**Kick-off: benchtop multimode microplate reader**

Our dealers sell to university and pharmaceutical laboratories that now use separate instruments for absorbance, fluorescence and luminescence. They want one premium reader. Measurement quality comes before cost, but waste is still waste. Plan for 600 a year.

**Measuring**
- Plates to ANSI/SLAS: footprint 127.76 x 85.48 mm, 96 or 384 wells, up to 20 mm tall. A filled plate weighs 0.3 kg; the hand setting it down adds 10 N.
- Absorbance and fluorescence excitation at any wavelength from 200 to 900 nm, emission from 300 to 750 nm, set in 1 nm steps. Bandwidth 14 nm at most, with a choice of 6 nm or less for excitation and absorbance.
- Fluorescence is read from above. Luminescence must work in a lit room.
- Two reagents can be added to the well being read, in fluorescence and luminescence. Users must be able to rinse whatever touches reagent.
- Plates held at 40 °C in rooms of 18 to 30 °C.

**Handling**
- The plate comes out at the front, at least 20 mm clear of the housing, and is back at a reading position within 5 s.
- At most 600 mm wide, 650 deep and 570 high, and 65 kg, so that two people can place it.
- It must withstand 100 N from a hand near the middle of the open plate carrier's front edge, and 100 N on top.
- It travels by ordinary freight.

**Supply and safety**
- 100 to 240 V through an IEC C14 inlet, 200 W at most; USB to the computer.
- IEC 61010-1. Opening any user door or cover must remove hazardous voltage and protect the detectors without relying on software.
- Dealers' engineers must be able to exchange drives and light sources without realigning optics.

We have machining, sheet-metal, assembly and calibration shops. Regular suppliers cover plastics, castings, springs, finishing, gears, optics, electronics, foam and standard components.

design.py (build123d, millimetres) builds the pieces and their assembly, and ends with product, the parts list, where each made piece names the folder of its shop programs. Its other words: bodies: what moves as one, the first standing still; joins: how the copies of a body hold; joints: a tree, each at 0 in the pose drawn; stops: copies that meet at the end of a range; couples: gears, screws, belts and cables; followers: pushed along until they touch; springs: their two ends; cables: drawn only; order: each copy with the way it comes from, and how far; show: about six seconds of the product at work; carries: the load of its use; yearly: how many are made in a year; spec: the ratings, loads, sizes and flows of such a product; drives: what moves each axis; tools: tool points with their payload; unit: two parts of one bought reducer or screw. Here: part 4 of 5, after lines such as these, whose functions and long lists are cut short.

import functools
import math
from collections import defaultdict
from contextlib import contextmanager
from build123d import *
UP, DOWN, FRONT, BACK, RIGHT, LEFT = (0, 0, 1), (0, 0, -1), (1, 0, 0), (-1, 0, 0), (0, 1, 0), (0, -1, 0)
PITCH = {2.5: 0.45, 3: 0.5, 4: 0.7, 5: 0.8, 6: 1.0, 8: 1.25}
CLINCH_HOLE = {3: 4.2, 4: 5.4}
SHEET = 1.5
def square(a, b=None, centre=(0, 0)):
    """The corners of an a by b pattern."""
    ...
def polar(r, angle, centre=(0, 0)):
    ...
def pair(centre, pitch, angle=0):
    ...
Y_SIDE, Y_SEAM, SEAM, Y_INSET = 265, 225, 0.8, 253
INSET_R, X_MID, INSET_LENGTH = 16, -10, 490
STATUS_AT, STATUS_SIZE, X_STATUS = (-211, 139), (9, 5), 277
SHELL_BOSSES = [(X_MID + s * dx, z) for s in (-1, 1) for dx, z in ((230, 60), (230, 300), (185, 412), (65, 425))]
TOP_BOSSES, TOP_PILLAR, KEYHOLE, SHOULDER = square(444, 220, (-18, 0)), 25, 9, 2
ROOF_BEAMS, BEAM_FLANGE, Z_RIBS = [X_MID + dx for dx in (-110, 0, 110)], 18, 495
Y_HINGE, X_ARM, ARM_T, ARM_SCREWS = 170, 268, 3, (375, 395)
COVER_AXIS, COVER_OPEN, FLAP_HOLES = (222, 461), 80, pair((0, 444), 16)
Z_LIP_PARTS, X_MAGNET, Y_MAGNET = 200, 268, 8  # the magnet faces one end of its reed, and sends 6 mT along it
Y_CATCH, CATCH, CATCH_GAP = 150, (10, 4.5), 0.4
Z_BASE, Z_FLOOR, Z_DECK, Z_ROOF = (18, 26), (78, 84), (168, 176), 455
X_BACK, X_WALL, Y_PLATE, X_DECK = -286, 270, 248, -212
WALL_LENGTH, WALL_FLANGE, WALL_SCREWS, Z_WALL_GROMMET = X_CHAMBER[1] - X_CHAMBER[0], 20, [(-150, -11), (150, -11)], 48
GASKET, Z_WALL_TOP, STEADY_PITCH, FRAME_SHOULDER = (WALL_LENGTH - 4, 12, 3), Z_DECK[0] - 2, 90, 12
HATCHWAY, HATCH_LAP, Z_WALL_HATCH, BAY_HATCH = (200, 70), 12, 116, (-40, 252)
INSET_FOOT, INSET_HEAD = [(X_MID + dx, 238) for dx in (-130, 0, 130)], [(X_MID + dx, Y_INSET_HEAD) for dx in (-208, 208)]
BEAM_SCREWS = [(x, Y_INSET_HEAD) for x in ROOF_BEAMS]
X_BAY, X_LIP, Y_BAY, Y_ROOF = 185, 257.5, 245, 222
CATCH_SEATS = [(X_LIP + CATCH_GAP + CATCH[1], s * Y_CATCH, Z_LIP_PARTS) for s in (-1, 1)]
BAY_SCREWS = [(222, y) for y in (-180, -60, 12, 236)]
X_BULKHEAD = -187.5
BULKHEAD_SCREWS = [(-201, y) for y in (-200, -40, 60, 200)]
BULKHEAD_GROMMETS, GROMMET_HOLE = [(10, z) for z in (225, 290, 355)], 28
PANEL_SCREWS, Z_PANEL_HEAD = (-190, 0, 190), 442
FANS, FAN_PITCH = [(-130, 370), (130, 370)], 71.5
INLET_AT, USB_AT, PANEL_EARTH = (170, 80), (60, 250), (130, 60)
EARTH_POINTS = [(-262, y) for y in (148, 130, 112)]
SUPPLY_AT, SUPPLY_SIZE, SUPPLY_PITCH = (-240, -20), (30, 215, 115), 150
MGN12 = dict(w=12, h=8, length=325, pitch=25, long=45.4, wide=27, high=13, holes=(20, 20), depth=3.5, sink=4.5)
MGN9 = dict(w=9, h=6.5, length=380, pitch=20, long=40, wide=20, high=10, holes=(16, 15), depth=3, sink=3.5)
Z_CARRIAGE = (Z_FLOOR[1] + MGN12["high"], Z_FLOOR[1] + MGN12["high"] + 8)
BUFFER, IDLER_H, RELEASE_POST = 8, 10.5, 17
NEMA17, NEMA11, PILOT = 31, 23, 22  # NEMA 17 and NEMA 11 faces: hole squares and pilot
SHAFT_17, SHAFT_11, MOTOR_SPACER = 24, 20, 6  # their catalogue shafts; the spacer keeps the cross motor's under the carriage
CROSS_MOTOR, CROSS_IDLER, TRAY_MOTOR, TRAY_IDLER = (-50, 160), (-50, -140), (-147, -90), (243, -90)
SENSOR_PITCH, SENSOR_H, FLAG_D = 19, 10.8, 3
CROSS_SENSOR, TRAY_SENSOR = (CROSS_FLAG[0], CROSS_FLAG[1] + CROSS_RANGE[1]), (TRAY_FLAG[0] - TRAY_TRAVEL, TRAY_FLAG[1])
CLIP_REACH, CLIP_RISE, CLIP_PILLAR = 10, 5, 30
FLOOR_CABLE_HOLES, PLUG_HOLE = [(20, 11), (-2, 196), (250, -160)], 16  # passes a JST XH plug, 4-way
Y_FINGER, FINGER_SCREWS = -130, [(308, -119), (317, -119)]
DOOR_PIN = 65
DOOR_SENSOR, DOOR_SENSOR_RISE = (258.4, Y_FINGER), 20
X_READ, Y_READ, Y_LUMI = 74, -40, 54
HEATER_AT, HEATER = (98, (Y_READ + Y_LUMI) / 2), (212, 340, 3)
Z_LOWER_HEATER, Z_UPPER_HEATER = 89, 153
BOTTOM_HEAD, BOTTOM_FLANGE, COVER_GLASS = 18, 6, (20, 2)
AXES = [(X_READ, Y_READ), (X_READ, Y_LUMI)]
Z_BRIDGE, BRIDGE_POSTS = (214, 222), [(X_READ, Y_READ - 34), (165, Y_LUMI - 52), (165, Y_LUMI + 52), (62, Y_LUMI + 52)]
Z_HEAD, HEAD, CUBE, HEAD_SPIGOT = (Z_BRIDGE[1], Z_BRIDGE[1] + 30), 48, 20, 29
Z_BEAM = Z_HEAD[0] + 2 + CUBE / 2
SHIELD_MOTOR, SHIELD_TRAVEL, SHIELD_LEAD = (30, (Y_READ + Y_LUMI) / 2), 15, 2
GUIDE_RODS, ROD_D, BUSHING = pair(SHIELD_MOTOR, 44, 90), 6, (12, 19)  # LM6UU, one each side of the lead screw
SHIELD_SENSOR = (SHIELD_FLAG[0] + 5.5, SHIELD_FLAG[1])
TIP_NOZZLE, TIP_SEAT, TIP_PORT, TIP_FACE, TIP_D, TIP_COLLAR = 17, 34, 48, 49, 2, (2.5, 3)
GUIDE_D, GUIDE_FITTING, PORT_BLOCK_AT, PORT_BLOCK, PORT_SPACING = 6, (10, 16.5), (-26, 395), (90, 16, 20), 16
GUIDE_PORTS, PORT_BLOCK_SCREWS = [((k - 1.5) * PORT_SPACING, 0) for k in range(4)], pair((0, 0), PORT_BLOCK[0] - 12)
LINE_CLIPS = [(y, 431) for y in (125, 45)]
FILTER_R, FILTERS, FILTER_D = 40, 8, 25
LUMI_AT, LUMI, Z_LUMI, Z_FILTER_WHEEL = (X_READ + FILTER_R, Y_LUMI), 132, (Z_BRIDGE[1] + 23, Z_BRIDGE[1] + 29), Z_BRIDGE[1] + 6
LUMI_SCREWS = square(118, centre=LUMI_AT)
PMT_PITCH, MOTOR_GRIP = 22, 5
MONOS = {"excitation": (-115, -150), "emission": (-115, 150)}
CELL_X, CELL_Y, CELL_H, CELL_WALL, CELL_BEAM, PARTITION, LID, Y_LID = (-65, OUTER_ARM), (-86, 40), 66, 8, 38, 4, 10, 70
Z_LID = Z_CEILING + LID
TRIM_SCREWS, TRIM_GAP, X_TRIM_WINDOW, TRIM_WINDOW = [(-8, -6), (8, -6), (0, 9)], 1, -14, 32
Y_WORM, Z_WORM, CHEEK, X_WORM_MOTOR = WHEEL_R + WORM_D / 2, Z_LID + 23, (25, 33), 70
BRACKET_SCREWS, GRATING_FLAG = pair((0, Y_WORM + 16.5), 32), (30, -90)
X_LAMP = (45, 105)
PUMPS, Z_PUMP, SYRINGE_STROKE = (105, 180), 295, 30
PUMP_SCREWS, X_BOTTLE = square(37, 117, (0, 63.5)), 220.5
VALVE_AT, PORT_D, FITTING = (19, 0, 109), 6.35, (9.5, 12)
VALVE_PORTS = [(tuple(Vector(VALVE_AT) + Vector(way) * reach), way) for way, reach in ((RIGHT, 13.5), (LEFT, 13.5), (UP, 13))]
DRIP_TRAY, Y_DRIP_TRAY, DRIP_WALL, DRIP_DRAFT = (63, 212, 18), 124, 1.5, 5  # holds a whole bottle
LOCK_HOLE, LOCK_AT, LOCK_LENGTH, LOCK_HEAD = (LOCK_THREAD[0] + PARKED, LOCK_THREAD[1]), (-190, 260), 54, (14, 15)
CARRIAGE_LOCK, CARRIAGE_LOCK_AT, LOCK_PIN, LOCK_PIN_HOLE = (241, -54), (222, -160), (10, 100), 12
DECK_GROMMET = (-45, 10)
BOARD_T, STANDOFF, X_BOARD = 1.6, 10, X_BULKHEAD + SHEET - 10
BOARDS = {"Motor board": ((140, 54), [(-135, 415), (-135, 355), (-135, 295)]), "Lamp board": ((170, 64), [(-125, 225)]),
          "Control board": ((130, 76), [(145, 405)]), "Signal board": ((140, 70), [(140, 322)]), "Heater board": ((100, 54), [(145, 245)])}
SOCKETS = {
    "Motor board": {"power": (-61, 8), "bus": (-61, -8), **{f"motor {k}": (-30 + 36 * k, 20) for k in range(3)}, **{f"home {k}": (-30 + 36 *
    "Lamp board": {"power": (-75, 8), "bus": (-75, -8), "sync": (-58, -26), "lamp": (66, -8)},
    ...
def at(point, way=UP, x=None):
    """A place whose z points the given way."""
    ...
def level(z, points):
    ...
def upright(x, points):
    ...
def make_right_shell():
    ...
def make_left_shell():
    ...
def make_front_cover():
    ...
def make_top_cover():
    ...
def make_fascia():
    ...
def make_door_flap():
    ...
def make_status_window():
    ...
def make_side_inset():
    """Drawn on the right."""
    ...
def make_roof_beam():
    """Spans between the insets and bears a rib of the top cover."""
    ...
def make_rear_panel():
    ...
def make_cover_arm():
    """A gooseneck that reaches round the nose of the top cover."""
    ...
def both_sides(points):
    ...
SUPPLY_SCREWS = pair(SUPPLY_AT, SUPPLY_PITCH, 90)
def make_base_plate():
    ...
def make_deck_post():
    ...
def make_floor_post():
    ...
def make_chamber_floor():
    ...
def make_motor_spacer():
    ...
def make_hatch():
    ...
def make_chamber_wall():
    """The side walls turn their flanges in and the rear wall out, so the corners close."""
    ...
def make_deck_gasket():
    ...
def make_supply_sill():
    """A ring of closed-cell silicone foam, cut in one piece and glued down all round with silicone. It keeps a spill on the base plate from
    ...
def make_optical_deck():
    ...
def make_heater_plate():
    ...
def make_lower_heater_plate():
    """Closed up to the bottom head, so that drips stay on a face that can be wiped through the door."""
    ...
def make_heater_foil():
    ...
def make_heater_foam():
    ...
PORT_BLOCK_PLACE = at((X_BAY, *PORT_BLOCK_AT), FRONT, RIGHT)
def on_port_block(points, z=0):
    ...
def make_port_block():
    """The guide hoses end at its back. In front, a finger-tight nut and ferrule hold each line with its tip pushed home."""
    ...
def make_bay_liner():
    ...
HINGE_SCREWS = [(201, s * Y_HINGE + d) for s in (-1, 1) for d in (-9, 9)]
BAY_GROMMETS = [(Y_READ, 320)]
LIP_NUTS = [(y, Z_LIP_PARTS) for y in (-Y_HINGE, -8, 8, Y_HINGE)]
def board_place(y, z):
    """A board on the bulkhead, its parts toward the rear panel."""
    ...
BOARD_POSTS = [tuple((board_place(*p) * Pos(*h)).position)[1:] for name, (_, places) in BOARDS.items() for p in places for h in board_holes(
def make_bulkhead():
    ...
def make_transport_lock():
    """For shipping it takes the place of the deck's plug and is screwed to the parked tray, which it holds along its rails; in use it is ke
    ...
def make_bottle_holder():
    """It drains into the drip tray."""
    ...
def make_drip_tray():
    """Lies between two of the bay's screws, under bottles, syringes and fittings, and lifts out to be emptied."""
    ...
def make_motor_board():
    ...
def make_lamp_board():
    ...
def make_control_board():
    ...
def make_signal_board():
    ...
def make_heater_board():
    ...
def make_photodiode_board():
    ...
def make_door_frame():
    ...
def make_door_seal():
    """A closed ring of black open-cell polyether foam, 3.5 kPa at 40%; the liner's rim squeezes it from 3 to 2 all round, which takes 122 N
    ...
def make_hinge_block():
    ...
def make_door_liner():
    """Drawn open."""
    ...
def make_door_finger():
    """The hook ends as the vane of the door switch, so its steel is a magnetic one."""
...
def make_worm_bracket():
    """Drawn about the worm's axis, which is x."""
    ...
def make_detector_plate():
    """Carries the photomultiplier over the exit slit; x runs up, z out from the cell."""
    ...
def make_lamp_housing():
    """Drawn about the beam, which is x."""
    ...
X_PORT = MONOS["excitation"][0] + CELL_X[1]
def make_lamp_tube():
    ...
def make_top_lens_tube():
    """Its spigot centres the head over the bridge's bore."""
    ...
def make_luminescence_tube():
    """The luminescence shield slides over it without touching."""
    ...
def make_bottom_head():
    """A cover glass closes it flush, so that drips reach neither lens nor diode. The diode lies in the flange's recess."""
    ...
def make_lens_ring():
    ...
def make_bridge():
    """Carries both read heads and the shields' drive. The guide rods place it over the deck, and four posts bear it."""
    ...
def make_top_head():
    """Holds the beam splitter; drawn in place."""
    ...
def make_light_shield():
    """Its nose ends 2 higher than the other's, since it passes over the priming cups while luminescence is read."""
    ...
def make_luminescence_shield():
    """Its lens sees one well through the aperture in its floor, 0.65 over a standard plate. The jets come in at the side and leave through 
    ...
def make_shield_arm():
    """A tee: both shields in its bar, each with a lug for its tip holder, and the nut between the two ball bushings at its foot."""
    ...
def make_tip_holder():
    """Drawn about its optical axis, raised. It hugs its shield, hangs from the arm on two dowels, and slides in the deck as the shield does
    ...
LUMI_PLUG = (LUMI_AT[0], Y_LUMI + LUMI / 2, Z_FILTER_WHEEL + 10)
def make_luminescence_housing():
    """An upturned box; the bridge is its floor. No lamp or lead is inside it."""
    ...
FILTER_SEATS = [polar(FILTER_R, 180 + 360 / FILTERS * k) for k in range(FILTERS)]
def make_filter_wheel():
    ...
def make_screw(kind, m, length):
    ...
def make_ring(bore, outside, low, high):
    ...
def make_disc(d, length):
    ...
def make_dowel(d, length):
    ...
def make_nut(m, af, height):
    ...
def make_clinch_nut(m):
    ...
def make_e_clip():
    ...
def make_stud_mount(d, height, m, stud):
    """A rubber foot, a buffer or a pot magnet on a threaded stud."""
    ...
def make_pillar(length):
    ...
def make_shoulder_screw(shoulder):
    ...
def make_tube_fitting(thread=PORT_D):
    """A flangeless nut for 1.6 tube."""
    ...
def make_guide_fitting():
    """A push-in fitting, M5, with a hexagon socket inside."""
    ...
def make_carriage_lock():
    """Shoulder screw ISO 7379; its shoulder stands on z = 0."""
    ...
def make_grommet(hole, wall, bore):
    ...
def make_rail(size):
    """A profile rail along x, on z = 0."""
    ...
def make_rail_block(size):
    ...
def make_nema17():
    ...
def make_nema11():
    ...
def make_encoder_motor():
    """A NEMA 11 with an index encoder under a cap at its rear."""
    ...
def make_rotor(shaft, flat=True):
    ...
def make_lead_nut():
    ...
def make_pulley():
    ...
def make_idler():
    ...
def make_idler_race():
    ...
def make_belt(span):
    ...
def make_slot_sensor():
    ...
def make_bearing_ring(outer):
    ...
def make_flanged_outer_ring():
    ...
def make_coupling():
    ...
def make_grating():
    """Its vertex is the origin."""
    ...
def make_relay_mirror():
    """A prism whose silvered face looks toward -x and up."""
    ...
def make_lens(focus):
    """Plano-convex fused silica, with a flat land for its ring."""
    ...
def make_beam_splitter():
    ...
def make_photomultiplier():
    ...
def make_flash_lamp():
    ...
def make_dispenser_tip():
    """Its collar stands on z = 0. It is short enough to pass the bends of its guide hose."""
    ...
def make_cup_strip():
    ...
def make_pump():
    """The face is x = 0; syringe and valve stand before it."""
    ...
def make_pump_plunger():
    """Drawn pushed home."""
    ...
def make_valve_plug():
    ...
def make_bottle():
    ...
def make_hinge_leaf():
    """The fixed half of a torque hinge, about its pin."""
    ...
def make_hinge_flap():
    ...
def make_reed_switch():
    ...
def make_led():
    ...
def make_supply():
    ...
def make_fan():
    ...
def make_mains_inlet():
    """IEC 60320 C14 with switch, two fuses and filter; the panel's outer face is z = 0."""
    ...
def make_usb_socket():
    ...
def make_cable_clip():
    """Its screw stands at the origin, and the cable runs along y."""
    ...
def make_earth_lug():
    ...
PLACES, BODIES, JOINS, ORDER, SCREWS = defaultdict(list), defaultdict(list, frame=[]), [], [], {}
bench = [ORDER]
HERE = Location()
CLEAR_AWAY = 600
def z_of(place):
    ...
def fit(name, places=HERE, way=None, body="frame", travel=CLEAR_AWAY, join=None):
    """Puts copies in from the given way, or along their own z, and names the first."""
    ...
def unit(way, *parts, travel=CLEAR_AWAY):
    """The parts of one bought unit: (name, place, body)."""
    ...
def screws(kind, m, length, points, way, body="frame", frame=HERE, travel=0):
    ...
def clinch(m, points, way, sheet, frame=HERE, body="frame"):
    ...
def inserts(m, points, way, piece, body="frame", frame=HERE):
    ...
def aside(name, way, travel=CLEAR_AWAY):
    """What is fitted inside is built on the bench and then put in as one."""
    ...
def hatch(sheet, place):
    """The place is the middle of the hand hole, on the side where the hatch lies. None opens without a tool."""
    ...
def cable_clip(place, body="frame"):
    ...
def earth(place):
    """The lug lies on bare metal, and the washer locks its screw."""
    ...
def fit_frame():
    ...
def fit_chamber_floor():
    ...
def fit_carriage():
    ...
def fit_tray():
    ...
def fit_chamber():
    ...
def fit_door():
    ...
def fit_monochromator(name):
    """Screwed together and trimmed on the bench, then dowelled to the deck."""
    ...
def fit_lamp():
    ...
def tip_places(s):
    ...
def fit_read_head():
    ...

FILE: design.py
def fit_luminescence():
    (roof, top), body = Z_LUMI, "filter wheel"
    with aside("luminescence module", UP):
        fit("Luminescence housing")
        fit("Photon counter", Pos(*AXES[1], top))
        screws("Cap", 3, 10, level(roof, square(PMT_PITCH, centre=AXES[1])), DOWN)
        motor, disc = at((*LUMI_AT, top), DOWN, BACK), Pos(*LUMI_AT, Z_FILTER_WHEEL)
        unit(UP, ("Wheel motor", motor, "frame"), ("Wheel motor rotor", motor, body))
        screws("Cap", 2.5, 8, level(top - MOTOR_GRIP, square(NEMA11, centre=LUMI_AT)), DOWN)
        with aside(body, DOWN):
            wheel = fit("Filter wheel", disc, body=body)
            fit("Band filter", [disc * Pos(*p, 1.5) for p in FILTER_SEATS[1:]], body=body, join=(wheel, "glue"))
        screws("Set", 3, 4, [(0, 6, 10)], RIGHT, body, disc, travel=LUMI)
        screws("Set", 4, 4, [LUMI_PLUG], RIGHT)
    screws("Cap", 4, 35, level(top, LUMI_SCREWS), UP)


PUMPS_AT = [Pos(X_BAY - SHEET, y, Z_PUMP) for y in PUMPS]


def fit_bay():
    floor = Z_DECK[1] + SHEET
    with aside("bay", UP):
        liner = fit("Bay liner")
        clinch(4, level(Z_ROOF - SHEET, both_sides(INSET_HEAD[1:]) + HINGE_SCREWS), DOWN, liner)
        clinch(4, upright(X_BAY - SHEET, [LOCK_AT, *LINE_CLIPS]), BACK, liner)
        clinch(3, upright(X_LIP - SHEET, LIP_NUTS), BACK, liner)
        fit("Grommet", [at(p, FRONT) for p in upright(X_BAY, BAY_GROMMETS)], travel=10)
        fit("Buffer", [at(p, FRONT) for p in upright(X_LIP, LIP_NUTS[::3])])
        fit("Cover switch", at((X_LIP, 0, Z_LIP_PARTS), FRONT, RIGHT))
        screws("Button", 3, 6, upright(X_LIP + 3, LIP_NUTS[1:3]), FRONT)
        for k, place in enumerate(PUMPS_AT, 1):
            unit(BACK, ("Pump", place, "frame"), ("Pump plunger", place, f"plunger {k}"), ("Valve plug", place, f"valve {k}"))
            screws("Button", 3, 6, upright(SHEET, PUMP_SCREWS), FRONT, frame=place)
            for port in VALVE_PORTS:
                fit("Tube fitting", place * at(*port), travel=8)
        for point in LINE_CLIPS:
            cable_clip(at((X_BAY, *point), FRONT, UP))
        fit("Port block", PORT_BLOCK_PLACE, travel=30)
        screws("Button", 4, 8, on_port_block(PORT_BLOCK_SCREWS, -SHEET), BACK)
        fit("Guide fitting", [at(p, BACK) for p in on_port_block(GUIDE_PORTS)], travel=10)
        fit("Port nut", [at(p, FRONT) for p in on_port_block(GUIDE_PORTS, PORT_BLOCK[2])], travel=8)
        hatch(liner, at((X_BAY, *BAY_HATCH), FRONT, RIGHT))
        fit("Transport lock", at((X_BAY, *LOCK_AT), FRONT))
        screws("Cap", 4, 60, [(X_BAY + LOCK_LENGTH, *LOCK_AT)], FRONT, travel=80)
    screws("Button", 4, 8, level(floor, BAY_SCREWS), UP)
    fit("Carriage lock", Pos(*CARRIAGE_LOCK_AT, Z_DECK[1]), travel=15)
    tray = fit("Drip tray", Pos(X_BOTTLE, Y_DRIP_TRAY, floor), travel=35, join=(liner, "rests"))
    for y in PUMPS:
        holder = fit("Bottle holder", Pos(X_BOTTLE, y, floor + DRIP_WALL), travel=35, join=(tray, "rests"))
        fit("Bottle", Pos(X_BOTTLE, y, floor + DRIP_WALL + 7), travel=30, join=(holder, "rests"))


def fit_electronics():
    fit("Supply sill", Pos(*SUPPLY_AT, Z_BASE[1]), join=("Base plate-1", "glue"))
    fit("Power supply", Pos(*SUPPLY_AT, Z_BASE[1]))
    screws("Cap", 4, 12, level(Z_BASE[0], SUPPLY_SCREWS), DOWN)
    for point in EARTH_POINTS:
        earth(Pos(*point, Z_BASE[1]))
    screws("Button", 4, 8, level(Z_BASE[1] + 1.3, EARTH_POINTS), UP)
    with aside("bulkhead", UP):
        sheet = fit("Bulkhead")
        clinch(4, level(Z_ROOF - SHEET, both_sides(INSET_HEAD[:1])), DOWN, sheet)
        clinch(4, [(X_BACK + SHEET, y, Z_PANEL_HEAD) for y in PANEL_SCREWS], FRONT, sheet)
        fit("Standoff", [at(p, BACK) for p in upright(X_BULKHEAD + SHEET, BOARD_POSTS)], FRONT, join=(sheet, "press"))
        fit("Grommet", [at(p, FRONT) for p in upright(X_BULKHEAD + SHEET, BULKHEAD_GROMMETS)])
    screws("Button", 4, 8, level(Z_DECK[1] + SHEET, BULKHEAD_SCREWS), UP)
    for name, (_, places) in BOARDS.items():
        fit(name, [board_place(*p) for p in places], travel=40)
    screws("Button", 3, 6, upright(X_BOARD - BOARD_T, BOARD_POSTS), BACK, travel=30)


def fit_covers():
    for s, shell in ((1, "Right shell"), (-1, "Left shell")):
        place = HERE if s > 0 else Pos(2 * X_MID, 0) * Rot(Z=180)
        with aside(shell.lower(), (0, s, 0)):
            inserts(4, [(x, s * Y_INSET, z) for x, z in SHELL_BOSSES], (0, -s, 0), fit(shell))
            inset = fit("Side inset", place, (0, -s, 0))
            clinch(4, level(Z_ROOF, BEAM_SCREWS), DOWN, inset, place)
            screws("Button", 4, 6, [(x, s * (Y_INSET - SHEET), z) for x, z in SHELL_BOSSES], (0, -s, 0))
    screws("Button", 4, 8, level(Z_BASE[0] - SHEET, both_sides(INSET_FOOT)), DOWN)
    screws("Button", 4, 8, level(Z_ROOF + SHEET, both_sides(INSET_HEAD)), UP)
    fit("Roof beam", [Pos(x, 0) for x in ROOF_BEAMS])
    screws("Button", 4, 8, level(Z_ROOF + 2 * SHEET, both_sides(BEAM_SCREWS)), UP)
    x, z = COVER_AXIS
    with aside("front cover", FRONT):
        cover = fit("Front cover", body="cover")
        seats = [(X_ARM, s * Y_HINGE, z) for s in (-1, 1) for z in ARM_SCREWS]
        inserts(4, seats, BACK, cover, "cover")
        fit("Magnet", at((X_MAGNET, Y_MAGNET, Z_LIP_PARTS), FRONT), BACK, "cover", join=(cover, "glue"))
        inserts(3, CATCH_SEATS, BACK, cover, "cover")
        fit("Catch magnet", [at(p, BACK) for p in CATCH_SEATS], body="cover", travel=10)
        for s in (-1, 1):
            with aside(f"cover hinge {s}", BACK):
                side = Pos(0, s * Y_HINGE, 0)
                clinch(4, upright(x - 1 - ARM_T, FLAP_HOLES), BACK, fit("Cover arm", side, body="cover"), side, "cover")
                unit(FRONT, ("Cover hinge", Pos(x, s * Y_HINGE, z), "frame"), ("Cover hinge flap", Pos(x, s * Y_HINGE, z), "cover"))
                screws("Button", 4, 8, upright(x + 1, FLAP_HOLES), FRONT, "cover", side)
        screws("Button", 4, 8, [(X_ARM - ARM_T, y, z) for _, y, z in seats], BACK, "cover")
    screws("Button", 4, 8, level(Z_ROOF + 2, HINGE_SCREWS), UP)
    with aside("top cover", UP):
        seats = level(Z_ROOF + TOP_PILLAR, TOP_BOSSES)
        inserts(4, seats, DOWN, fit("Top cover"))
        fit("Cover post", [at(p, DOWN) for p in seats], travel=20)
        fit("Shoulder screw", [at(p, DOWN) for p in level(Z_ROOF, TOP_BOSSES[2:])], travel=10)
    bench[-1][-1] = {"put": ["@top cover"], "path": [[-KEYHOLE, 0, 0], [0, 0, CLEAR_AWAY]]}
    screws("Button", 4, 8, level(Z_ROOF - SHEET, TOP_BOSSES[:2]), DOWN, travel=40)
    outside = X_BACK - SHEET
    with aside("rear panel", BACK):
        fit("Rear panel")
        fit("Fan", [at(p, FRONT, RIGHT) for p in upright(X_BACK, FANS)])
        corners = [p for fan in FANS for p in square(FAN_PITCH, centre=fan)]
        screws("Button", 4, 30, upright(outside, corners), BACK)
        fit("Nut M4", [at(p, FRONT, UP) for p in upright(X_BACK + 25, corners)])
        fit("Mains inlet", at((outside, *INLET_AT), BACK, LEFT))
        screws("Button", 3, 8, upright(outside - 3, pair(INLET_AT, 40)), BACK)
        fit("Nut M3", [at(p, FRONT, UP) for p in upright(X_BACK, pair(INLET_AT, 40))])
        screws("Button", 4, 8, upright(outside, [PANEL_EARTH]), BACK)
        earth(at((X_BACK, *PANEL_EARTH), FRONT, DOWN))
        fit("Nut M4", at((X_BACK + 1.3, *PANEL_EARTH), FRONT, UP))
        fit("USB socket", at((X_BACK, *USB_AT), FRONT, RIGHT))
        screws("Button", 3, 8, upright(outside, pair(USB_AT, 26)), BACK)
    screws("Button", 4, 8, [(outside, y, z) for y in PANEL_SCREWS for z in (sum(Z_BASE) / 2, Z_PANEL_HEAD)], BACK)


fit_frame()
fit_chamber_floor()
fit_carriage()
fit_tray()
fit_chamber()
fit_door()
for mono in MONOS:
    fit_monochromator(mono)
fit_lamp()
fit_read_head()
fit_luminescence()
fit_bay()
fit_electronics()
fit_covers()


# ---- Wiring, fibres and tubes
# Mains 100-240 V, 2 A: inlet (two fuses, switch, filter) -> supply. Earth: inlet -> its own lug on the base;
# the supply and the rear panel have a lead and a lug each, and the insets, deck and bulkhead are screwed on bare faces.
# 24 V, 8.5 A from the supply, one pair to each board, which has its own fuse. The currents are peaks: idle axes hold at
# half current and the heaters pause while the pumps run, which keeps the sum under 7 A.
#   motor board 1, 2.5 A: excitation gratings, emission gratings (1.2 A a phase), excitation slits (0.7 A)
#   motor board 2, 1.5 A: excitation filters, emission filters, luminescence wheel (0.7 A a phase)
#   motor board 3, 2.5 A: light shield (0.7 A), cross slide, tray (1.5 A a phase)
#     each axis has a DRV8825 with a four-core lead, and a three-core lead from the socket opposite to its slot sensor or, on
#     the four wheels, to the index encoder outside the dark room; their 5 V is switched, and is off during every reading
#   heater board, 3.5 A: two foils of 40 W with thermal fuse and thermistor, one four-core lead each
#   lamp board, 1 A: 600 V and a 160 V trigger pulse to the flash lamp, one screened lead; a sync lead from the signal board fires it
#   signal board, 0.3 A, screened leads
#   control board, 3 A: two pumps (1.2 A each, serial line), two fans, door switch, cover switch, status lamp, USB
# The door's and the cover's reeds lie in series and close the bus's interlock wire to ground. With either open, lamp supply and tubes
# lose their power, whatever the controllers do.
# 5 V and 3.3 V are made on each board. One CAN lead joins the boards. There is no stop button and there are no brakes.
# Plugs, cable ties, and the black silicone that closes grommets, the chamber's corners and the back of the status lamp
# against light, and the lower heater plate round the bottom head against drips, are not drawn
CABLES = []
PLUG = 9
lanes = defaultdict(int)


def hose(d, finish, *through):
    """A free curve through (body, point, heading)."""
    CABLES.append({"d": d, "finish": finish, "through": [[body, [round(v, 2) for v in p], [round(v, 3) for v in Vector(way).normalized()]] for body, p, way in through]})


def cable(d, finish, *corners, moving=0, body="frame"):
    """Straight runs between the corners, with rounded bends; the last points may ride on another body."""
    points = [Vector(*p) for p in corners]
    points = [p for k, p in enumerate(points) if not k or (p - points[k - 1]).length > 0.01]
    through = []
    for k, (a, b) in enumerate(zip(points, points[1:])):
        run, way = (b - a).length, (b - a).normalized()
        start, end = k == 0, k == len(points) - 2
        bend = min(max(4.5 * d, 10), run / (1 if start or end else 2))
        spots = [a + way * bend * (not start), b - way * bend * (not end)]
        for p in spots[:1 + ((spots[1] - spots[0]).length > 0.5)]:
            through.append([body if k >= len(points) - 1 - moving else "frame", [round(v, 2) for v in p], [round(v, 3) for v in way]])
    CABLES.append({"d": d, "finish": finish, "through": through})


def cores(finishes, *corners, **riding):
    """Single cores side by side."""
    for k, finish in enumerate(finishes):
        shift = k - (len(finishes) - 1) / 2
        cable(1.3, finish, *[[c + shift for c in p] for p in corners], **riding)


def socket(name, plug, k=0):
    return tuple((board_place(*BOARDS[name][1][k]) * Pos(*SOCKETS[name][plug], BOARD_T + PLUG)).position)


def lane(grommet):
    """The next free place in a grommet."""
    k = lanes[grommet] = lanes[grommet] + 1
    return polar(*((7.6, 40 * k) if k < 10 else (2.8, 120 * k)), grommet)


def to_optics(start, grommet, x):
    """From a socket through the bulkhead and on between the monochromators."""
    y, z = lane(BULKHEAD_GROMMETS[grommet])
    behind = -226 - 3 * (lanes[BULKHEAD_GROMMETS[grommet]] % 6)
    return [start, (behind, *start[1:]), (behind, y, z), (x, y, z)]


def to_chamber(start, x):
    """From a socket down behind the deck and through the chamber's rear wall."""
    y, z = lane((0, Z_WALL_GROMMET))
    return [start, (-228, *start[1:]), (-228, y, 185), (-217, y, 150), (-217, y, z), (x, y, z)]


def ahead(route, *corners):
    """None keeps a coordinate of the corner before."""
    for corner in corners:
        route.append(tuple(a if b is None else b for a, b in zip(route[-1], corner)))
    return route


def axis_leads(board, k, motor, home):
    for d, finish, plug, (way, *corners) in ((4.5, "#55585c rubber", f"motor {k}", motor), (2.4, "#2a56a8 rubber", f"home {k}", home)):
        start = socket("Motor board", plug, board)
        route = to_optics(start, *way) if isinstance(way, tuple) else to_chamber(start, way)
        cable(d, finish, *ahead(route, *corners))


def wheel_leads(board, k, motor, grommet, x, *corners):
    """To the two sockets on the side of a wheel's motor."""
    ends = [[tuple((motor * Pos(0, y, z)).position) for y in (-45, side)] for side, z in ((-19, -40.5), (-15, -50))]
    axis_leads(board, k, *([(grommet, x), *corners, *end] for end in ends))


def lay_lines():
    """Black PTFE lines, 1.6: from each valve along the bay's wall, behind the cover's arm, to their ports, and on inside black guide hoses, 6 by 4,
    to the tips. The hoses bend at 35 or more, and their bows give the shields' stroke."""
    same, black = None, "black rubber"
    x_clip, z_clip, x_loop = X_BAY + CLIP_RISE, LINE_CLIPS[0][1] + CLIP_REACH, X_BAY + PORT_BLOCK[2] + FITTING[1] + 20
    bows = [[((120, -78, 282), (-0.5, -0.3, 0.8)), ((106, -71, 360), (0.35, 0.35, 0.85))], [((126, -29, 258), (-0.25, 0, 0.95)), ((94, -38, 346), (0.2, -0.05, 1))],
            [((6, 64, 315), (0.25, -0.25, 0.95)), ((88, -2, 392), (0.9, -0.4, 0.15))], [((0, 40, 320), (0.15, -0.1, 1)), ((80, 14, 412), (0.95, -0.25, 0.05))]]
    for n, (port, bow, fitting) in enumerate(zip(on_port_block(GUIDE_PORTS), bows, tip_places(TIP_PORT))):
        (_, y, z), way, pump, (dz, dx) = port, z_of(fitting), PUMPS_AT[1 - n % 2], square(2.4)[n]
        route = [tuple((pump * at(*VALVE_PORTS[1 + n // 2]) * Pos(0, 0, s)).position) for s in ((0,) if n // 2 else (0, FITTING[1] + 10))]
        ahead(route, (same, same, z_clip + dz), (x_clip + dx, route[-1][1] - (24 if n // 2 else 14), same), (same, LINE_CLIPS[1][0] - 16, same), (x_loop, y, z + 36 + 4 * n), (same, same, z))
        cable(1.6, black, *route, (X_BAY + PORT_BLOCK[2], y, z))
        along = lambda s: tuple((fitting * Pos(0, 0, s)).position)
        free = [("shield", along(GUIDE_FITTING[1]), way), *(("frame", *spot) for spot in bow), ("frame", (X_BAY - GUIDE_FITTING[1], y, z), FRONT)]
        hose(GUIDE_D, black, *free)
        hose(1.6, black, ("shield", along(TIP_SEAT + TIP_COLLAR[1] - TIP_PORT), way), *free, ("frame", (X_BAY + PORT_BLOCK[2], y, z), FRONT))
    for y, pump in zip(PUMPS, PUMPS_AT):
        inlet = [tuple((pump * at(*VALVE_PORTS[0]) * Pos(0, 0, s)).position) for s in (0, FITTING[1] + 8)]
        cable(1.6, "clear", *ahead(inlet, (X_BOTTLE + 10, same, same), (same, same, 310), (X_BOTTLE, y, 290), (same, same, Z_DECK[1] + 14)))


def lay_cables():
    deck, (ex, em), same = Z_DECK[1], (MONOS["excitation"][1], MONOS["emission"][1]), None
    x_shaft, lower, upper = MONOS["emission"][0], deck + CELL_BEAM, deck + CELL_H + CELL_BEAM
    x_worm, z_worm, x_socket = x_shaft + X_WORM_MOTOR + 35.5, deck + Z_WORM + 26, X_PORT + SHEET + 40.5
    for k, y in enumerate((ex, em)):
        axis_leads(0, k, [(2, -100), (x_worm, same, z_worm + 22), (same, y + Y_WORM, same), (same, same, z_worm)],
                   [(2, -178), (same, y - GRATING_FLAG[0], same), (same, same, deck + Z_LID + 6), (x_shaft - 3.2, y - GRATING_FLAG[0] + 4, same)])
    excitation_filters, slits, emission_filters, luminescence = PLACES["Wheel motor"]
    wheel_leads(0, 2, slits, 2, 12, (same, -160, same))
    wheel_leads(1, 0, excitation_filters, 2, x_socket, (same, ex - 65, same))
    wheel_leads(1, 1, emission_filters, 1, x_socket, (same, em - 65, same))
    wheel_leads(1, 2, luminescence, 1, 90)
    axis_leads(2, 0, [(1, -14), (same, SHIELD_MOTOR[1], Z_BRIDGE[1] + 40.5), (SHIELD_MOTOR[0] - 19, same, same)],
               [(0, -6), (same, 96, Z_BRIDGE[0] - 7), (112, same, same), (same, SHIELD_SENSOR[1] + 4, same), (SHIELD_SENSOR[0] + 3.2, same, same)])
    axis_leads(2, 1, [CROSS_MOTOR[0], (same, CROSS_MOTOR[1] - 60, Z_FLOOR[0] - MOTOR_SPACER - 35.5), (same, CROSS_MOTOR[1] - 26, same)],
               [FLOOR_CABLE_HOLES[1][0], (same, FLOOR_CABLE_HOLES[1][1] - 8, same), (same, FLOOR_CABLE_HOLES[1][1], 72), (same, same, 92), (CROSS_SENSOR[0] + 6, same, same)])
    # One flat cable rolls along with the carriage: the tray's motor and its home sensor.
    x, z = TRAY_MOTOR[0], Z_CARRIAGE[0] - 35.5
    loop = ahead(to_chamber(socket("Motor board", "motor 2", 2), x), (same, 30, Z_BASE[1] + CLIP_RISE), (same, 150, same), (same, same, z), (same, 20, same), (same, TRAY_MOTOR[1] + 26, same))
    cores(["#b9bcc0 plastic"] * 4, *loop, moving=1, body="carriage")
    cable(2.4, "#2a56a8 rubber", socket("Motor board", "home 2", 2), *ahead([(-222, *socket("Motor board", "home 2", 2)[1:])], (same, same, socket("Motor board", "motor 2", 2)[2])), socket("Motor board", "motor 2", 2))
    cable(2.4, "#2a56a8 rubber", *ahead([(x, TRAY_MOTOR[1] + 26, z)], (same, TRAY_SENSOR[1], same), (same, same, Z_CARRIAGE[1] + 5), (TRAY_SENSOR[0] - 3.2, TRAY_SENSOR[1] + 4, same)), moving=9, body="carriage")
    black, red = "black rubber", "#b3261e rubber"
    hx, hy = FLOOR_CABLE_HOLES[0]
    cable(4.5, red, *ahead(to_chamber(socket("Heater board", "heater 0"), hx - 30), (hx, hy, same), (same, same, Z_LOWER_HEATER - 0.5)))
    cable(4.5, red, *ahead(to_optics(socket("Heater board", "heater 1"), 0, -90), (*DECK_GROMMET, same), (same, same, 159), (HEATER_AT[0] - HEATER[0] / 2 + 4, same, same)))
    cable(4, red, *ahead(to_optics(socket("Lamp board", "lamp"), 2, 165), (same, ex, same), (same, same, lower), (X_LAMP[1] + 32, same, same)))
    diode = SOCKETS["Photodiode board"]["signal"][1]
    cable(3, black, *ahead(to_chamber(socket("Signal board", "diode 0"), 30), (X_READ, Y_READ - diode, same), (same, same, Z_FLOOR[0] - BOTTOM_FLANGE - BOARD_T - 6)))
    cable(3, black, *ahead(to_optics(socket("Signal board", "diode 1"), 1, 116), (same, Y_READ, Z_BEAM + diode), (X_READ + HEAD / 2 + BOARD_T + 6, same, same)))
    cable(3, black, *ahead(to_optics(socket("Signal board", "tube 0"), 1, 95), (same, same, 298), (same, em, same), (same, same, upper), (X_PORT + 88, same, same)))
    cable(3, black, *ahead(to_optics(socket("Signal board", "tube 1"), 2, X_READ), (same, Y_LUMI, same), (same, same, Z_LUMI[1] + 80)))
    for k, y in enumerate(PUMPS):
        cable(4.5, black, *ahead(to_optics(socket("Control board", f"pump {k}"), 2, 60), (same, y, 400), (X_BAY - SHEET - 82, same, same)))
        start = socket("Control board", f"fan {k}")
        cores((red, black), *ahead([start], (-240, same, same), (same, *(c + 30 for c in FANS[k])), (X_BACK + 25, same, same)))
    hx, hy = FLOOR_CABLE_HOLES[2]
    cable(2.4, black, *ahead(to_chamber(socket("Control board", "door"), 150), (hx, hy + 2, same), (same, same, 90), (DOOR_SENSOR[0], same, same), (same, same, 111), (same, Y_FINGER - 6, same)))
    cores((red, black), *ahead(to_chamber(socket("Control board", "status"), 140), (hx, hy - 2, same), (same, same, 89), (257, -200, same), (same, STATUS_AT[0], 100), (same, same, STATUS_AT[1])))
    by, bz = BAY_GROMMETS[0]
    cores((black, black), *ahead(to_optics(socket("Control board", "cover"), 1, 140), (160, by + 5, bz), (215, same, same), (X_LIP + 3, 0, 225), (same, same, Z_LIP_PARTS + 4)))
    cable(4, black, *ahead([socket("Control board", "usb")], (-235, same, same), (same, *USB_AT), (X_BACK + 26, same, same)))
    feeds = [(name, k) for name, (_, places) in BOARDS.items() for k in range(len(places))]
    x, y = SUPPLY_AT[0] - 7, SUPPLY_AT[1] + SUPPLY_SIZE[1] / 2 - 14
    for n, (name, k) in enumerate(feeds):
        cable(4.5, red, *ahead([(x, y, 75 + 8 * n)], (same, y + 28 + 5 * n, same), (same, same, 165 + 5 * n), (same, socket(name, "power", k)[1], same), (same, same, socket(name, "power", k)[2]), socket(name, "power", k)))
    for a, b in zip(feeds, feeds[1:]):
        cable(2.5, "#d9a514 rubber", *ahead([socket(a[0], "bus", a[1])], (-222, same, same), (same, *socket(b[0], "bus", b[1])[1:]), socket(b[0], "bus", b[1])))
    cable(2.5, black, *ahead([socket("Signal board", "sync")], (-219, same, same), (same, *socket("Lamp board", "sync")[1:]), socket("Lamp board", "sync")))
    back, lugs, green = X_BACK - SHEET + 55, [(u + 12, v, Z_BASE[1] + 0.8) for u, v in EARTH_POINTS], "#7fae2a rubber"
    for finish, dz in (("#6b4226 rubber", -12), ("#2a56a8 rubber", -20)):
        cable(2.5, finish, *ahead([(back, INLET_AT[0], INLET_AT[1] + dz + 20)], (back + 18, same, same), (same, y + 45, same), (x, y + 25, INLET_AT[1] + dz - 5), (same, y, same)))
    cable(2.5, green, *ahead([(back, INLET_AT[0], INLET_AT[1] - 14)], (back + 16, same, same), (same, lugs[0][1], 50), (lugs[0][0], same, same), lugs[0]))
    cable(2.5, green, *ahead([(X_BACK + 0.8, PANEL_EARTH[0], PANEL_EARTH[1] - 12)], (X_BACK + 12, same, same), (lugs[1][0] - 2, same, 40), lugs[1]))
    cable(2.5, green, *ahead([lugs[2]], (same, same, 44), (x, y + 15, same), (same, y, same)))
    lay_lines()
    # Silica fibre bundles, bent at 50 mm or more.
    ferrule, fibre = X_PORT + 30.5, "#e07b1a rubber"
    for route in ([((ferrule, ex, upper), FRONT), ((75, -145, 340), UP), ((15, -95, 405), BACK), ((-65, Y_READ - 5, 310), DOWN), ((X_READ - HEAD / 2 - 30, Y_READ, Z_BEAM), FRONT)],
                  [((X_READ, Y_READ, Z_HEAD[1] + 30), UP), ((112, -6, 336), (0.75, 0.65, 0)), ((155, 55, 294), (0.2, 0.8, -0.55)), ((162, 125, 266), (-0.1, 0.95, -0.3)),
                   ((112, 172, 232), (-0.9, 0.1, -0.4)), ((ferrule, em, lower), BACK)]):
        hose(5, fibre, *(("frame", p, way) for p, way in route))


lay_cables()


def placed(name, piece):
    return [place * piece for place in PLACES[name]]


def placed_screws(name):
    return placed(name, make_screw(*SCREWS[name]))


if __name__ == "__main__":
    assembly = Compound(children=[
        *placed("Base plate", make_base_plate()),  # Base plate
        *placed("Foot", make_stud_mount(40, Z_BASE[0], 6, 7)),  # Foot
        *placed("Floor post", make_floor_post()),  # Floor post
        *placed("Cable clip", make_cable_clip()),  # Cable clip
        *placed("Chamber floor", make_chamber_floor()),  # Chamber floor
        *placed("Floor grommet", make_grommet(PLUG_HOLE, Z_FLOOR[1] - Z_FLOOR[0], 7)),  # Floor grommet
        *placed("Bottom head", make_bottom_head()),  # Bottom head
        *placed("Condenser", make_lens(20)),  # Condenser
        *placed("Lens ring", make_lens_ring()),  # Lens ring
        *placed("Cover glass", make_disc(*COVER_GLASS)),  # Cover glass
        *placed("Photodiode board", make_photodiode_board()),  # Photodiode board
        *placed("Stage motor", make_nema17()),  # Stage motor
        *placed("Stage motor rotor", make_rotor(SHAFT_17)),  # Stage motor rotor
        *placed("Motor spacer", make_motor_spacer()),  # Motor spacer
        *placed("Pulley", make_pulley()),  # Pulley
        *placed("Idler race", make_idler_race()),  # Idler race
        *placed("Idler", make_idler()),  # Idler
        *placed("Lock nut M3", make_nut(3, 5.5, 4)),  # Lock nut M3
        *placed("Cross rail", make_rail(MGN12)),  # Cross rail
        *placed("Cross block", make_rail_block(MGN12)),  # Cross block
        *placed("Buffer", make_stud_mount(BUFFER, BUFFER, 3, 5)),  # Buffer
        *placed("Slot sensor", make_slot_sensor()),  # Slot sensor
        *placed("Door switch", make_slot_sensor()),  # Door switch
        *placed("Spacer 20", make_ring(3.2, 6, 0, 20)),  # Spacer 20
        *placed("Spacer 5", make_ring(3.2, 6, 0, 5)),  # Spacer 5
        *placed("Heater plate", make_heater_plate()),  # Heater plate
        *placed("Lower heater plate", make_lower_heater_plate()),  # Lower heater plate
        *placed("Heater foil", make_heater_foil()),  # Heater foil
        *placed("Heater foam", make_heater_foam()),  # Heater foam
        *placed("Cross belt", make_belt(math.dist(CROSS_MOTOR, CROSS_IDLER))),  # Cross belt
        *placed("Cross carriage", make_cross_carriage()),  # Cross carriage
        *placed("Flag pin 16", make_dowel(FLAG_D, 16)),  # Flag pin 16
        *placed("Release post", make_release_post()),  # Release post
        *placed("Clip post", make_pillar(CLIP_PILLAR)),  # Clip post
        *placed("Tray rail", make_rail(MGN9)),  # Tray rail
        *placed("Tray block", make_rail_block(MGN9)),  # Tray block
        *placed("Cross jaw", make_cross_jaw()),  # Cross jaw
        *placed("Jaw plate", make_jaw_plate()),  # Jaw plate
        *placed("Tray belt", make_belt(math.dist(TRAY_MOTOR, TRAY_IDLER))),  # Tray belt
        *placed("Tray", make_tray()),  # Tray
        *placed("Datum pin", make_datum_pin()),  # Datum pin
        *placed("Stop pin", make_dowel(3, 16)),  # Stop pin
        *placed("Clamp pivot", make_dowel(4, 18)),  # Clamp pivot
        *placed("Clamp lever", make_clamp_lever()),  # Clamp lever
        *placed("Clamp spring", make_clamp_spring()),  # Clamp spring
        *placed("Plate guide", make_plate_guide()),  # Plate guide
        *placed("Tray root", make_tray_root()),  # Tray root
        *placed("Corner lug", make_corner_lug()),  # Corner lug
        *placed("Plate fence", make_plate_fence()),  # Plate fence
        *placed("Root cover", make_root_cover()),  # Root cover
        *placed("Cup holder", make_cup_holder()),  # Cup holder
        *placed("Cup strip", make_cup_strip()),  # Cup strip
        *placed("Plate adapter", make_plate_adapter()),  # Plate adapter
        *placed("Tray jaw", make_tray_jaw()),  # Tray jaw
        *placed("Chamber wall", make_chamber_wall()),  # Chamber wall
        *placed("Deck gasket", make_deck_gasket()),  # Deck gasket
        *placed("Clinch nut M4", make_clinch_nut(4)),  # Clinch nut M4
        *placed("Blind grommet", make_grommet(GROMMET_HOLE, SHEET, 0)),  # Blind grommet
        *placed("Hatch", make_hatch()),  # Hatch
        *placed("Grommet", make_grommet(GROMMET_HOLE, SHEET, 22)),  # Grommet
        *placed("Deck post", make_deck_post()),  # Deck post
        *placed("Optical deck", make_optical_deck()),  # Optical deck
        *placed("Spacer 12", make_ring(3.2, 6, 0, 12)),  # Spacer 12
        *placed("Deck grommet", make_grommet(PLUG_HOLE, Z_DECK[1] - Z_DECK[0], 7)),  # Deck grommet
        *placed("Deck plug", make_grommet(10, Z_DECK[1] - Z_DECK[0], 0)),  # Deck plug
        *placed("Lock plug", make_grommet(LOCK_PIN_HOLE, Z_DECK[1] - Z_DECK[0], 0)),  # Lock plug
        *placed("Cell dowel", make_dowel(4, 10)),  # Cell dowel
        *placed("Wall pin", make_dowel(4, 14)),  # Wall pin
        *placed("Guide rod", make_dowel(ROD_D, Z_BRIDGE[1] - Z_DECK[0])),  # Guide rod
        *placed("Door frame", make_door_frame()),  # Door frame
        *placed("Door seal", make_door_seal()),  # Door seal
        *placed("Status lamp", make_led()),  # Status lamp
        *placed("Hinge block", make_hinge_block()),  # Hinge block
        *placed("Door spring", make_door_spring()),  # Door spring
        *placed("Door liner", make_door_liner()),  # Door liner
        *placed("Door skid", make_door_skid()),  # Door skid
        *placed("Door flap", make_door_flap()),  # Door flap
        *placed("Insert M3", make_ring(3, 4, -4, 0)),  # Insert M3
        *placed("Door finger", make_door_finger()),  # Door finger
        *placed("Door pin", make_dowel(3, DOOR_PIN)),  # Door pin
        *placed("Fascia", make_fascia()),  # Fascia
        *placed("Insert M4", make_ring(4, 5, -6, 0)),  # Insert M4
        *placed("Status window", make_status_window()),  # Status window

        *placed("Frame screw", make_shoulder_screw(FRAME_SHOULDER)),  # Frame screw
        *placed("Monochromator cell", make_monochromator_cell()),  # Monochromator cell
        *placed("Upper cell", make_upper_cell()),  # Upper cell
        *placed("Trim plug", make_grommet(TRIM_WINDOW, CELL_WALL, 0)),  # Trim plug
        *placed("Mount dowel", make_dowel(3, 8)),  # Mount dowel
        *placed("Mirror mount", make_mirror_mount()),  # Mirror mount
        *placed("Relay mirror", make_relay_mirror()),  # Relay mirror
        *placed("Slit", make_slit()),  # Slit
        *placed("Lamp slit", make_lamp_slit()),  # Lamp slit
        *placed("Fibre port", make_fibre_port()),  # Fibre port
        *placed("Blocking wheel", make_blocking_wheel()),  # Blocking wheel
        *placed("Blocking filter", make_disc(8, 1.1)),  # Blocking filter
        *placed("Wheel motor", make_encoder_motor()),  # Wheel motor
        *placed("Wheel motor rotor", make_rotor(SHAFT_11)),  # Wheel motor rotor
        *placed("Motor flange", make_motor_flange()),  # Motor flange
        *placed("Shaft bearing", make_bearing_ring(outer=True)),  # Shaft bearing
        *placed("Shaft bearing race", make_bearing_ring(outer=False)),  # Shaft bearing race
        *placed("Grating shaft", make_grating_shaft()),  # Grating shaft
        *placed("Grating holder", make_grating_holder()),  # Grating holder
        *placed("Grating", make_grating()),  # Grating
        *placed("Wave washer", make_ring(3.2, 7, 0, 0.5)),  # Wave washer
        *placed("Light baffle", make_light_baffle()),  # Light baffle
        *placed("Middle slit", make_middle_slit()),  # Middle slit
        *placed("Slit wheel", make_slit_wheel()),  # Slit wheel
        *placed("Slit spindle", make_slit_spindle()),  # Slit spindle
        *placed("Preload spring", make_ring(15.5, 18.8, 0, 0.6)),  # Preload spring
        *placed("Monochromator lid", make_monochromator_lid()),  # Monochromator lid
        *placed("Excitation lid", make_excitation_lid()),  # Excitation lid
        *placed("Anchor pin", make_dowel(3, 12)),  # Anchor pin
        *placed("Wheel spring", make_wheel_spring()),  # Wheel spring
        *placed("Worm wheel", make_worm_wheel()),  # Worm wheel
        *placed("Flag pin 20", make_dowel(FLAG_D, 20)),  # Flag pin 20
        *placed("Wheel pin", make_dowel(3, 24)),  # Wheel pin
        *placed("Worm bracket", make_worm_bracket()),  # Worm bracket
        *placed("Worm", make_worm()),  # Worm
        *placed("Worm bearing", make_flanged_outer_ring()),  # Worm bearing
        *placed("Worm bearing race", make_ring(5, 8.5, 0, 5)),  # Worm bearing race
        *placed("E-clip", make_e_clip()),  # E-clip
        *placed("Coupling", make_coupling()),  # Coupling
        *placed("Grating motor", make_nema17()),  # Grating motor
        *placed("Grating motor rotor", make_rotor(SHAFT_17)),  # Grating motor rotor
        *placed("Fibre ferrule", make_ring(3, 8, 0, 30)),  # Fibre ferrule
        *placed("Detector plate", make_detector_plate()),  # Detector plate
        *placed("Photomultiplier", make_photomultiplier()),  # Photomultiplier
        *placed("Photon counter", make_photomultiplier()),  # Photon counter
        *placed("Lamp housing", make_lamp_housing()),  # Lamp housing
        *placed("Lamp tube", make_lamp_tube()),  # Lamp tube
        *placed("Flash lamp", make_flash_lamp()),  # Flash lamp
        *placed("Tip holder", make_tip_holder()),  # Tip holder
        *placed("Dispenser tip", make_dispenser_tip()),  # Dispenser tip
        *placed("Holder dowel", make_dowel(3, 12)),  # Holder dowel
        *placed("Guide fitting", make_guide_fitting()),  # Guide fitting
        *placed("Head post", make_pillar(Z_BRIDGE[0] - Z_DECK[1])),  # Head post
        *placed("Bridge", make_bridge()),  # Bridge
        *placed("Top head", make_top_head()),  # Top head
        *placed("Top lens tube", make_top_lens_tube()),  # Top lens tube
        *placed("Lens", make_lens(30)),  # Lens
        *placed("Beam splitter", make_beam_splitter()),  # Beam splitter
        *placed("Shield motor", make_nema11()),  # Shield motor
        *placed("Shield screw", make_rotor(40, flat=False)),  # Shield screw
        *placed("Shield nut", make_lead_nut()),  # Shield nut
        *placed("Shield arm", make_shield_arm()),  # Shield arm
        *placed("Light shield", make_light_shield()),  # Light shield
        *placed("Luminescence shield", make_luminescence_shield()),  # Luminescence shield
        *placed("Ball bushing", make_ring(ROD_D + 0.02, BUSHING[0], 0, BUSHING[1])),  # Ball bushing
        *placed("Flag pin 14", make_dowel(FLAG_D, 14)),  # Flag pin 14
        *placed("Luminescence tube", make_luminescence_tube()),  # Luminescence tube
        *placed("Luminescence housing", make_luminescence_housing()),  # Luminescence housing
        *placed("Filter wheel", make_filter_wheel()),  # Filter wheel
        *placed("Band filter", make_disc(FILTER_D, 3.5)),  # Band filter
        *placed("Bay liner", make_bay_liner()),  # Bay liner
        *placed("Clinch nut M3", make_clinch_nut(3)),  # Clinch nut M3
        *placed("Cover switch", make_reed_switch()),  # Cover switch
        *placed("Pump", make_pump()),  # Pump
        *placed("Pump plunger", make_pump_plunger()),  # Pump plunger
        *placed("Valve plug", make_valve_plug()),  # Valve plug
        *placed("Tube fitting", make_tube_fitting()),  # Tube fitting
        *placed("Port block", make_port_block()),  # Port block
        *placed("Port nut", make_tube_fitting(6)),  # Port nut
        *placed("Transport lock", make_transport_lock()),  # Transport lock
        *placed("Carriage lock", make_carriage_lock()),  # Carriage lock
        *placed("Drip tray", make_drip_tray()),  # Drip tray
        *placed("Bottle holder", make_bottle_holder()),  # Bottle holder
        *placed("Bottle", make_bottle()),  # Bottle
        *placed("Supply sill", make_supply_sill()),  # Supply sill
        *placed("Power supply", make_supply()),  # Power supply
        *placed("Earth lug", make_earth_lug()),  # Earth lug
        *placed("Toothed washer", make_ring(4.3, 8, 0, 0.5)),  # Toothed washer
        *placed("Bulkhead", make_bulkhead()),  # Bulkhead
        *placed("Standoff", make_ring(3, CLINCH_HOLE[3], 0, STANDOFF)),  # Standoff
        *placed("Motor board", make_motor_board()),  # Motor board
        *placed("Lamp board", make_lamp_board()),  # Lamp board
        *placed("Control board", make_control_board()),  # Control board
        *placed("Signal board", make_signal_board()),  # Signal board
        *placed("Heater board", make_heater_board()),  # Heater board
        *placed("Right shell", make_right_shell()),  # Right shell
        *placed("Side inset", make_side_inset()),  # Side inset
        *placed("Left shell", make_left_shell()),  # Left shell
        *placed("Roof beam", make_roof_beam()),  # Roof beam
        *placed("Front cover", make_front_cover()),  # Front cover
        *placed("Magnet", make_disc(6, 3)),  # Magnet
        *placed("Catch magnet", make_stud_mount(*CATCH, 3, 7)),  # Catch magnet
        *placed("Cover arm", make_cover_arm()),  # Cover arm
        *placed("Cover hinge", make_hinge_leaf()),  # Cover hinge
        *placed("Cover hinge flap", make_hinge_flap()),  # Cover hinge flap
        *placed("Top cover", make_top_cover()),  # Top cover
        *placed("Cover post", make_pillar(TOP_PILLAR)),  # Cover post
        *placed("Shoulder screw", make_shoulder_screw(SHOULDER)),  # Shoulder screw
        *placed("Rear panel", make_rear_panel()),  # Rear panel
        *placed("Fan", make_fan()),  # Fan
        *placed("Nut M4", make_nut(4, 7, 3.2)),  # Nut M4
        *placed("Mains inlet", make_mains_inlet()),  # Mains inlet
        *placed("Nut M3", make_nut(3, 5.5, 2.4)),  # Nut M3
        *placed("USB socket", make_usb_socket()),  # USB socket
        *placed_screws("Button screw M2.5x5"),  # Button screw M2.5x5
        *placed_screws("Button screw M3x6"),  # Button screw M3x6
        *placed_screws("Button screw M3x8"),  # Button screw M3x8
        *placed_screws("Button screw M3x12"),  # Button screw M3x12
        *placed_screws("Button screw M3x16"),  # Button screw M3x16
        *placed_screws("Button screw M3x20"),  # Button screw M3x20
        *placed_screws("Button screw M3x22"),  # Button screw M3x22
        *placed_screws("Button screw M3x28"),  # Button screw M3x28
        *placed_screws("Button screw M4x6"),  # Button screw M4x6
        *placed_screws("Button screw M4x8"),  # Button screw M4x8
        *placed_screws("Button screw M4x30"),  # Button screw M4x30
        *placed_screws("Cap screw M2.5x8"),  # Cap screw M2.5x8
        *placed_screws("Cap screw M3x6"),  # Cap screw M3x6
        *placed_screws("Cap screw M3x8"),  # Cap screw M3x8
        *placed_screws("Cap screw M3x10"),  # Cap screw M3x10
        *placed_screws("Cap screw M3x12"),  # Cap screw M3x12
        *placed_screws("Cap screw M3x14"),  # Cap screw M3x14
        *placed_screws("Cap screw M3x16"),  # Cap screw M3x16
        *placed_screws("Cap screw M3x40"),  # Cap screw M3x40
        *placed_screws("Cap screw M4x10"),  # Cap screw M4x10
        *placed_screws("Cap screw M4x12"),  # Cap screw M4x12
        *placed_screws("Cap screw M4x14"),  # Cap screw M4x14
        *placed_screws("Cap screw M4x16"),  # Cap screw M4x16
        *placed_screws("Cap screw M4x35"),  # Cap screw M4x35
        *placed_screws("Cap screw M4x60"),  # Cap screw M4x60
        *placed_screws("Cap screw M6x16"),  # Cap screw M6x16
        *placed_screws("Cap screw M6x80"),  # Cap screw M6x80
        *placed_screws("Cap screw M6x150"),  # Cap screw M6x150
        *placed_screws("Flat screw M3x10"),  # Flat screw M3x10
        *placed_screws("Flat screw M3x12"),  # Flat screw M3x12
        *placed_screws("Flat screw M3x20"),  # Flat screw M3x20
        *placed_screws("Flat screw M4x16"),  # Flat screw M4x16
        *placed_screws("Flat screw M6x20"),  # Flat screw M6x20
        *placed_screws("Set screw M3x4"),  # Set screw M3x4
        *placed_screws("Set screw M3x6"),  # Set screw M3x6
        *placed_screws("Set screw M3x8"),  # Set screw M3x8
        *placed_screws("Set screw M4x4"),  # Set screw M4x4
        *placed_screws("Set screw M4x5"),  # Set screw M4x5
    ])

WHITE, GREY = "#deddd5 paint", "#202226 paint"
BLACK, PLAIN, ZINC = "#1b1b1d paint", "aluminium", "zinc steel"
ALUMINIUM, STEEL, STAINLESS, ACETAL = "aluminium 6061-T6", "steel DC01", "stainless steel 304", "acetal (POM)"
MADE = {
    ("ABS V0", WHITE): ["Right shell", "Left shell", "Front cover", "Top cover", "Fascia", "Door flap"],
    ("acrylic", "#15171a plastic"): ["Status window"],
    (STEEL, GREY): ["Side inset", "Rear panel"],
    (STEEL, BLACK): ["Chamber wall", "Hatch"],
    (STEEL, WHITE): ["Bay liner"],
    (ALUMINIUM, "red anodised"): ["Transport lock"],
    (STEEL, ZINC): ["Bulkhead", "Cover arm", "Roof beam"],
    (STEEL, "blackened steel"): ["Root cover", "Plate fence"],
    (ALUMINIUM, PLAIN): ["Base plate", "Deck post", "Floor post", "Optical deck", "Worm bracket", "Fibre port", "Lamp housing", "Lamp tube", "Motor spacer"],
    (ALUMINIUM, "black anodised"): [
        "Chamber floor", "Heater plate", "Door frame", "Hinge block", "Door liner", "Cross carriage", "Cross jaw", "Tray jaw", "Tray", "Plate adapter", "Corner lug",
        "Tray root", "Monochromator cell", "Monochromator lid", "Grating holder", "Mirror mount", "Blocking wheel", "Detector plate", "Top lens tube",
        "Luminescence tube", "Bottom head", "Top head", "Light shield", "Shield arm", "Luminescence housing", "Filter wheel", "Lens ring", "Lower heater plate",
        "Upper cell", "Excitation lid", "Grating shaft", "Slit spindle", "Bridge", "Luminescence shield", "Tip holder", "Port block"],
    (STAINLESS, "stainless steel"): ["Jaw plate", "Slit", "Lamp slit", "Middle slit", "Slit wheel", "Motor flange"],
    ("stainless steel 430", "stainless steel"): ["Door finger"],
    ("stainless steel 303", "stainless steel"): ["Release post", "Worm"],
    ("stainless steel 303", "blackened steel"): ["Datum pin"],
    ("phosphor bronze", "bronze"): ["Worm wheel"],
    (ACETAL, "black plastic"): ["Door skid", "Plate guide", "Clamp lever", "Light baffle"],
    (ACETAL, "#cfcfc8 plastic"): ["Cup holder", "Bottle holder"],
    ("foam", "black rubber"): ["Door seal", "Heater foam", "Deck gasket", "Supply sill"],
    ("PP", "#e8e8e2 plastic"): ["Drip tray"],
    ("spring steel", "steel"): ["Door spring", "Clamp spring", "Wheel spring"],
    ("FR4", "green plastic"): [*BOARDS, "Photodiode board"]}


def female(m, points, depth, way=DOWN):
    return [{"male": False, "d": m, "pitch": PITCH[m], "from": list(p), "to": [a + depth * b for a, b in zip(p, way)]} for p in points]


def male(m, length):
    return [{"male": True, "d": m, "pitch": PITCH[m], "from": [0, 0, 0], "to": [0, 0, -length]}]


def port_thread(outside, point, way, depth):
    return {"male": outside, "d": PORT_D, "pitch": 25.4 / 28, "from": list(point), "to": [a - depth * b for a, b in zip(point, way)]}


def bought(name, finish, grams, material=None, threads=None):
    return {"bought": name, "finish": finish, "grams": grams, **({"material": material} if material else {}), **({"threads": threads} if threads else {})}


STAGE_MOTOR, GRATING_MOTOR = "NEMA 17 stepper motor 1.8 deg 1.5 A 0.42 N m, shaft 24", "NEMA 17 stepper motor 0.9 deg 1.2 A 0.3 N m, shaft 24"
WHEEL_MOTOR, SHIELD_DRIVE = "NEMA 11 stepper motor 1.8 deg 0.7 A 0.1 N m, shaft 20, with index encoder", "NEMA 11 stepper motor 0.7 A with Tr5x2 lead screw and nut"
PUMP, HINGE, IDLER = "syringe pump with stepper motor 24 V 1.2 A, 1 ml, 30 mm stroke, and three-port distribution valve", "torque hinge 0.8 N m", "GT2 idler pulley with ball bearings"
MOTOR_FACE, SMALL_FACE, DARK, SILICA = female(3, level(0, square(NEMA17)), 5), female(2.5, level(0, square(NEMA11)), 4), "#2c2d30 paint", "glass"
BOUGHT = {
    **{name: {"bought": f"{dict(Cap='ISO4762', Button='ISO7380', Flat='ISO10642', Set='ISO4026')[kind]} M{m}x{length}", "finish": "stainless steel"} for name, (kind, m, length) in SCREWS.items()},
    **{name: {"bought": size} for name, size in {
        "Nut M3": "ISO4032 M3", "Nut M4": "ISO4032 M4", "Lock nut M3": "ISO10511 M3", "Wave washer": "DIN137 M3", "Clinch nut M3": "CLINCH M3", "Clinch nut M4": "CLINCH M4", "Insert M3": "INSERT M3x4", "Insert M4": "INSERT M4x6",
        "Standoff": f"STANDOFF M3x{STANDOFF}", "E-clip": "DIN6799 4", "Magnet": "MAGNET 6x3", "Status lamp": "LED 3", "Shaft bearing": "BEARING 698", "Shaft bearing race": "BEARING 698",
        "Stop pin": "ISO2338 3x16", "Wall pin": "ISO2338 4x14", "Mount dowel": "ISO2338 3x8",
        "Clamp pivot": "ISO2338 4x18", "Cell dowel": "ISO2338 4x10", "Door pin": f"ISO2338 3x{DOOR_PIN}", "Anchor pin": "ISO2338 3x12", "Holder dowel": "ISO2338 3x12", "Wheel pin": "ISO2338 3x24",
        **{f"Flag pin {n}": f"ISO2338 {FLAG_D}x{n}" for n in (14, 16, 20)}}.items()},
    **{f"Spacer {n}": bought(f"nylon spacer 6 x 3.2 x {n}", "black plastic", round(0.023 * n, 1), "PA6") for n in (5, 12, 20)},
    "Foot": bought("rubber foot 40 x 18 with M6 stud", "black rubber", 34, "rubber", male(6, 7)),
    "Buffer": bought("rubber buffer 8 x 8 with M3 stud", "black rubber", 1, "rubber", male(3, 5)),
    "Head post": bought("hexagon pillar M4 x 38, male and female", "steel", 11, "steel", male(4, 6) + female(4, [(0, 0, Z_BRIDGE[0] - Z_DECK[1])], 10)),
    "Cover post": bought("hexagon pillar M4 x 25, male and female", "steel", 7, "steel", male(4, 6) + female(4, [(0, 0, TOP_PILLAR)], 10)),
    "Clip post": bought("hexagon pillar M4 x 30, male and female", "steel", 9, "steel", male(4, 6) + female(4, [(0, 0, CLIP_PILLAR)], 10)),
    "Cable clip": bought("nylon P-clip for cable 6.5", "black plastic", 1, "PA6"), "Toothed washer": bought("toothed lock washer DIN 6797 A4.3", "steel", 0.2, "spring steel"),
    "Shoulder screw": bought("shoulder screw M4, shoulder 5 x 2", "steel", 1.6, "stainless steel", male(4, 5)),
    "Frame screw": bought("shoulder screw M4, shoulder 5 x 12", "steel", 3.2, "stainless steel", male(4, 5)),
    "Tube fitting": bought("flangeless tube fitting 1/4-28", "white plastic", 1, "PEEK", [port_thread(True, (0, 0, 0), UP, 6)]),
    "Port nut": bought("finger-tight flangeless tube fitting M6 with ferrule", "black plastic", 1, "PEEK", male(6, 6)),
    "Guide fitting": bought("push-in fitting M5 for 6 mm hose", "steel", 4, "brass", male(5, 4)),
    "Carriage lock": bought("shoulder screw ISO 7379 10 x 100, M8", "blackened steel", 76, "steel", male(8, 13)),
    "Catch magnet": bought("neodymium pot magnet 10 x 4.5 with M3 stud, 25 N", "steel", 3, "steel", male(3, 7)),
    "Lock plug": bought("blind grommet 12 for 8 mm plate", "black rubber", 1.5, "rubber"),
    "Guide rod": bought("hardened and ground shaft 6 x 54", "steel", 12, "steel"), "Ball bushing": bought("linear ball bushing LM6UU", "steel", 8, "steel"),
    "Trim plug": bought("blind grommet 32 for 8 mm plate", "black rubber", 10, "rubber"),
    "Grommet": bought("cable grommet 28 x 22", "black rubber", 2, "rubber"),
    "Blind grommet": bought("blind grommet 28", "black rubber", 4, "rubber"),
    "Deck grommet": bought("split cable grommet 16 x 7 for 8 mm plate", "black rubber", 2.6, "rubber"),
    "Deck plug": bought("blind grommet 10 for 8 mm plate", "black rubber", 1, "rubber"),
    "Floor grommet": bought("split cable grommet 16 x 7 for 6 mm plate", "black rubber", 2.2, "rubber"),
    "Cross rail": bought("MGN12H linear guide 325", "steel", 211, "steel"),
    "Cross block": bought("MGN12H linear guide 325", "steel", 54, "steel", female(3, level(MGN12["high"], square(*MGN12["holes"])), MGN12["depth"] + 0.5)),
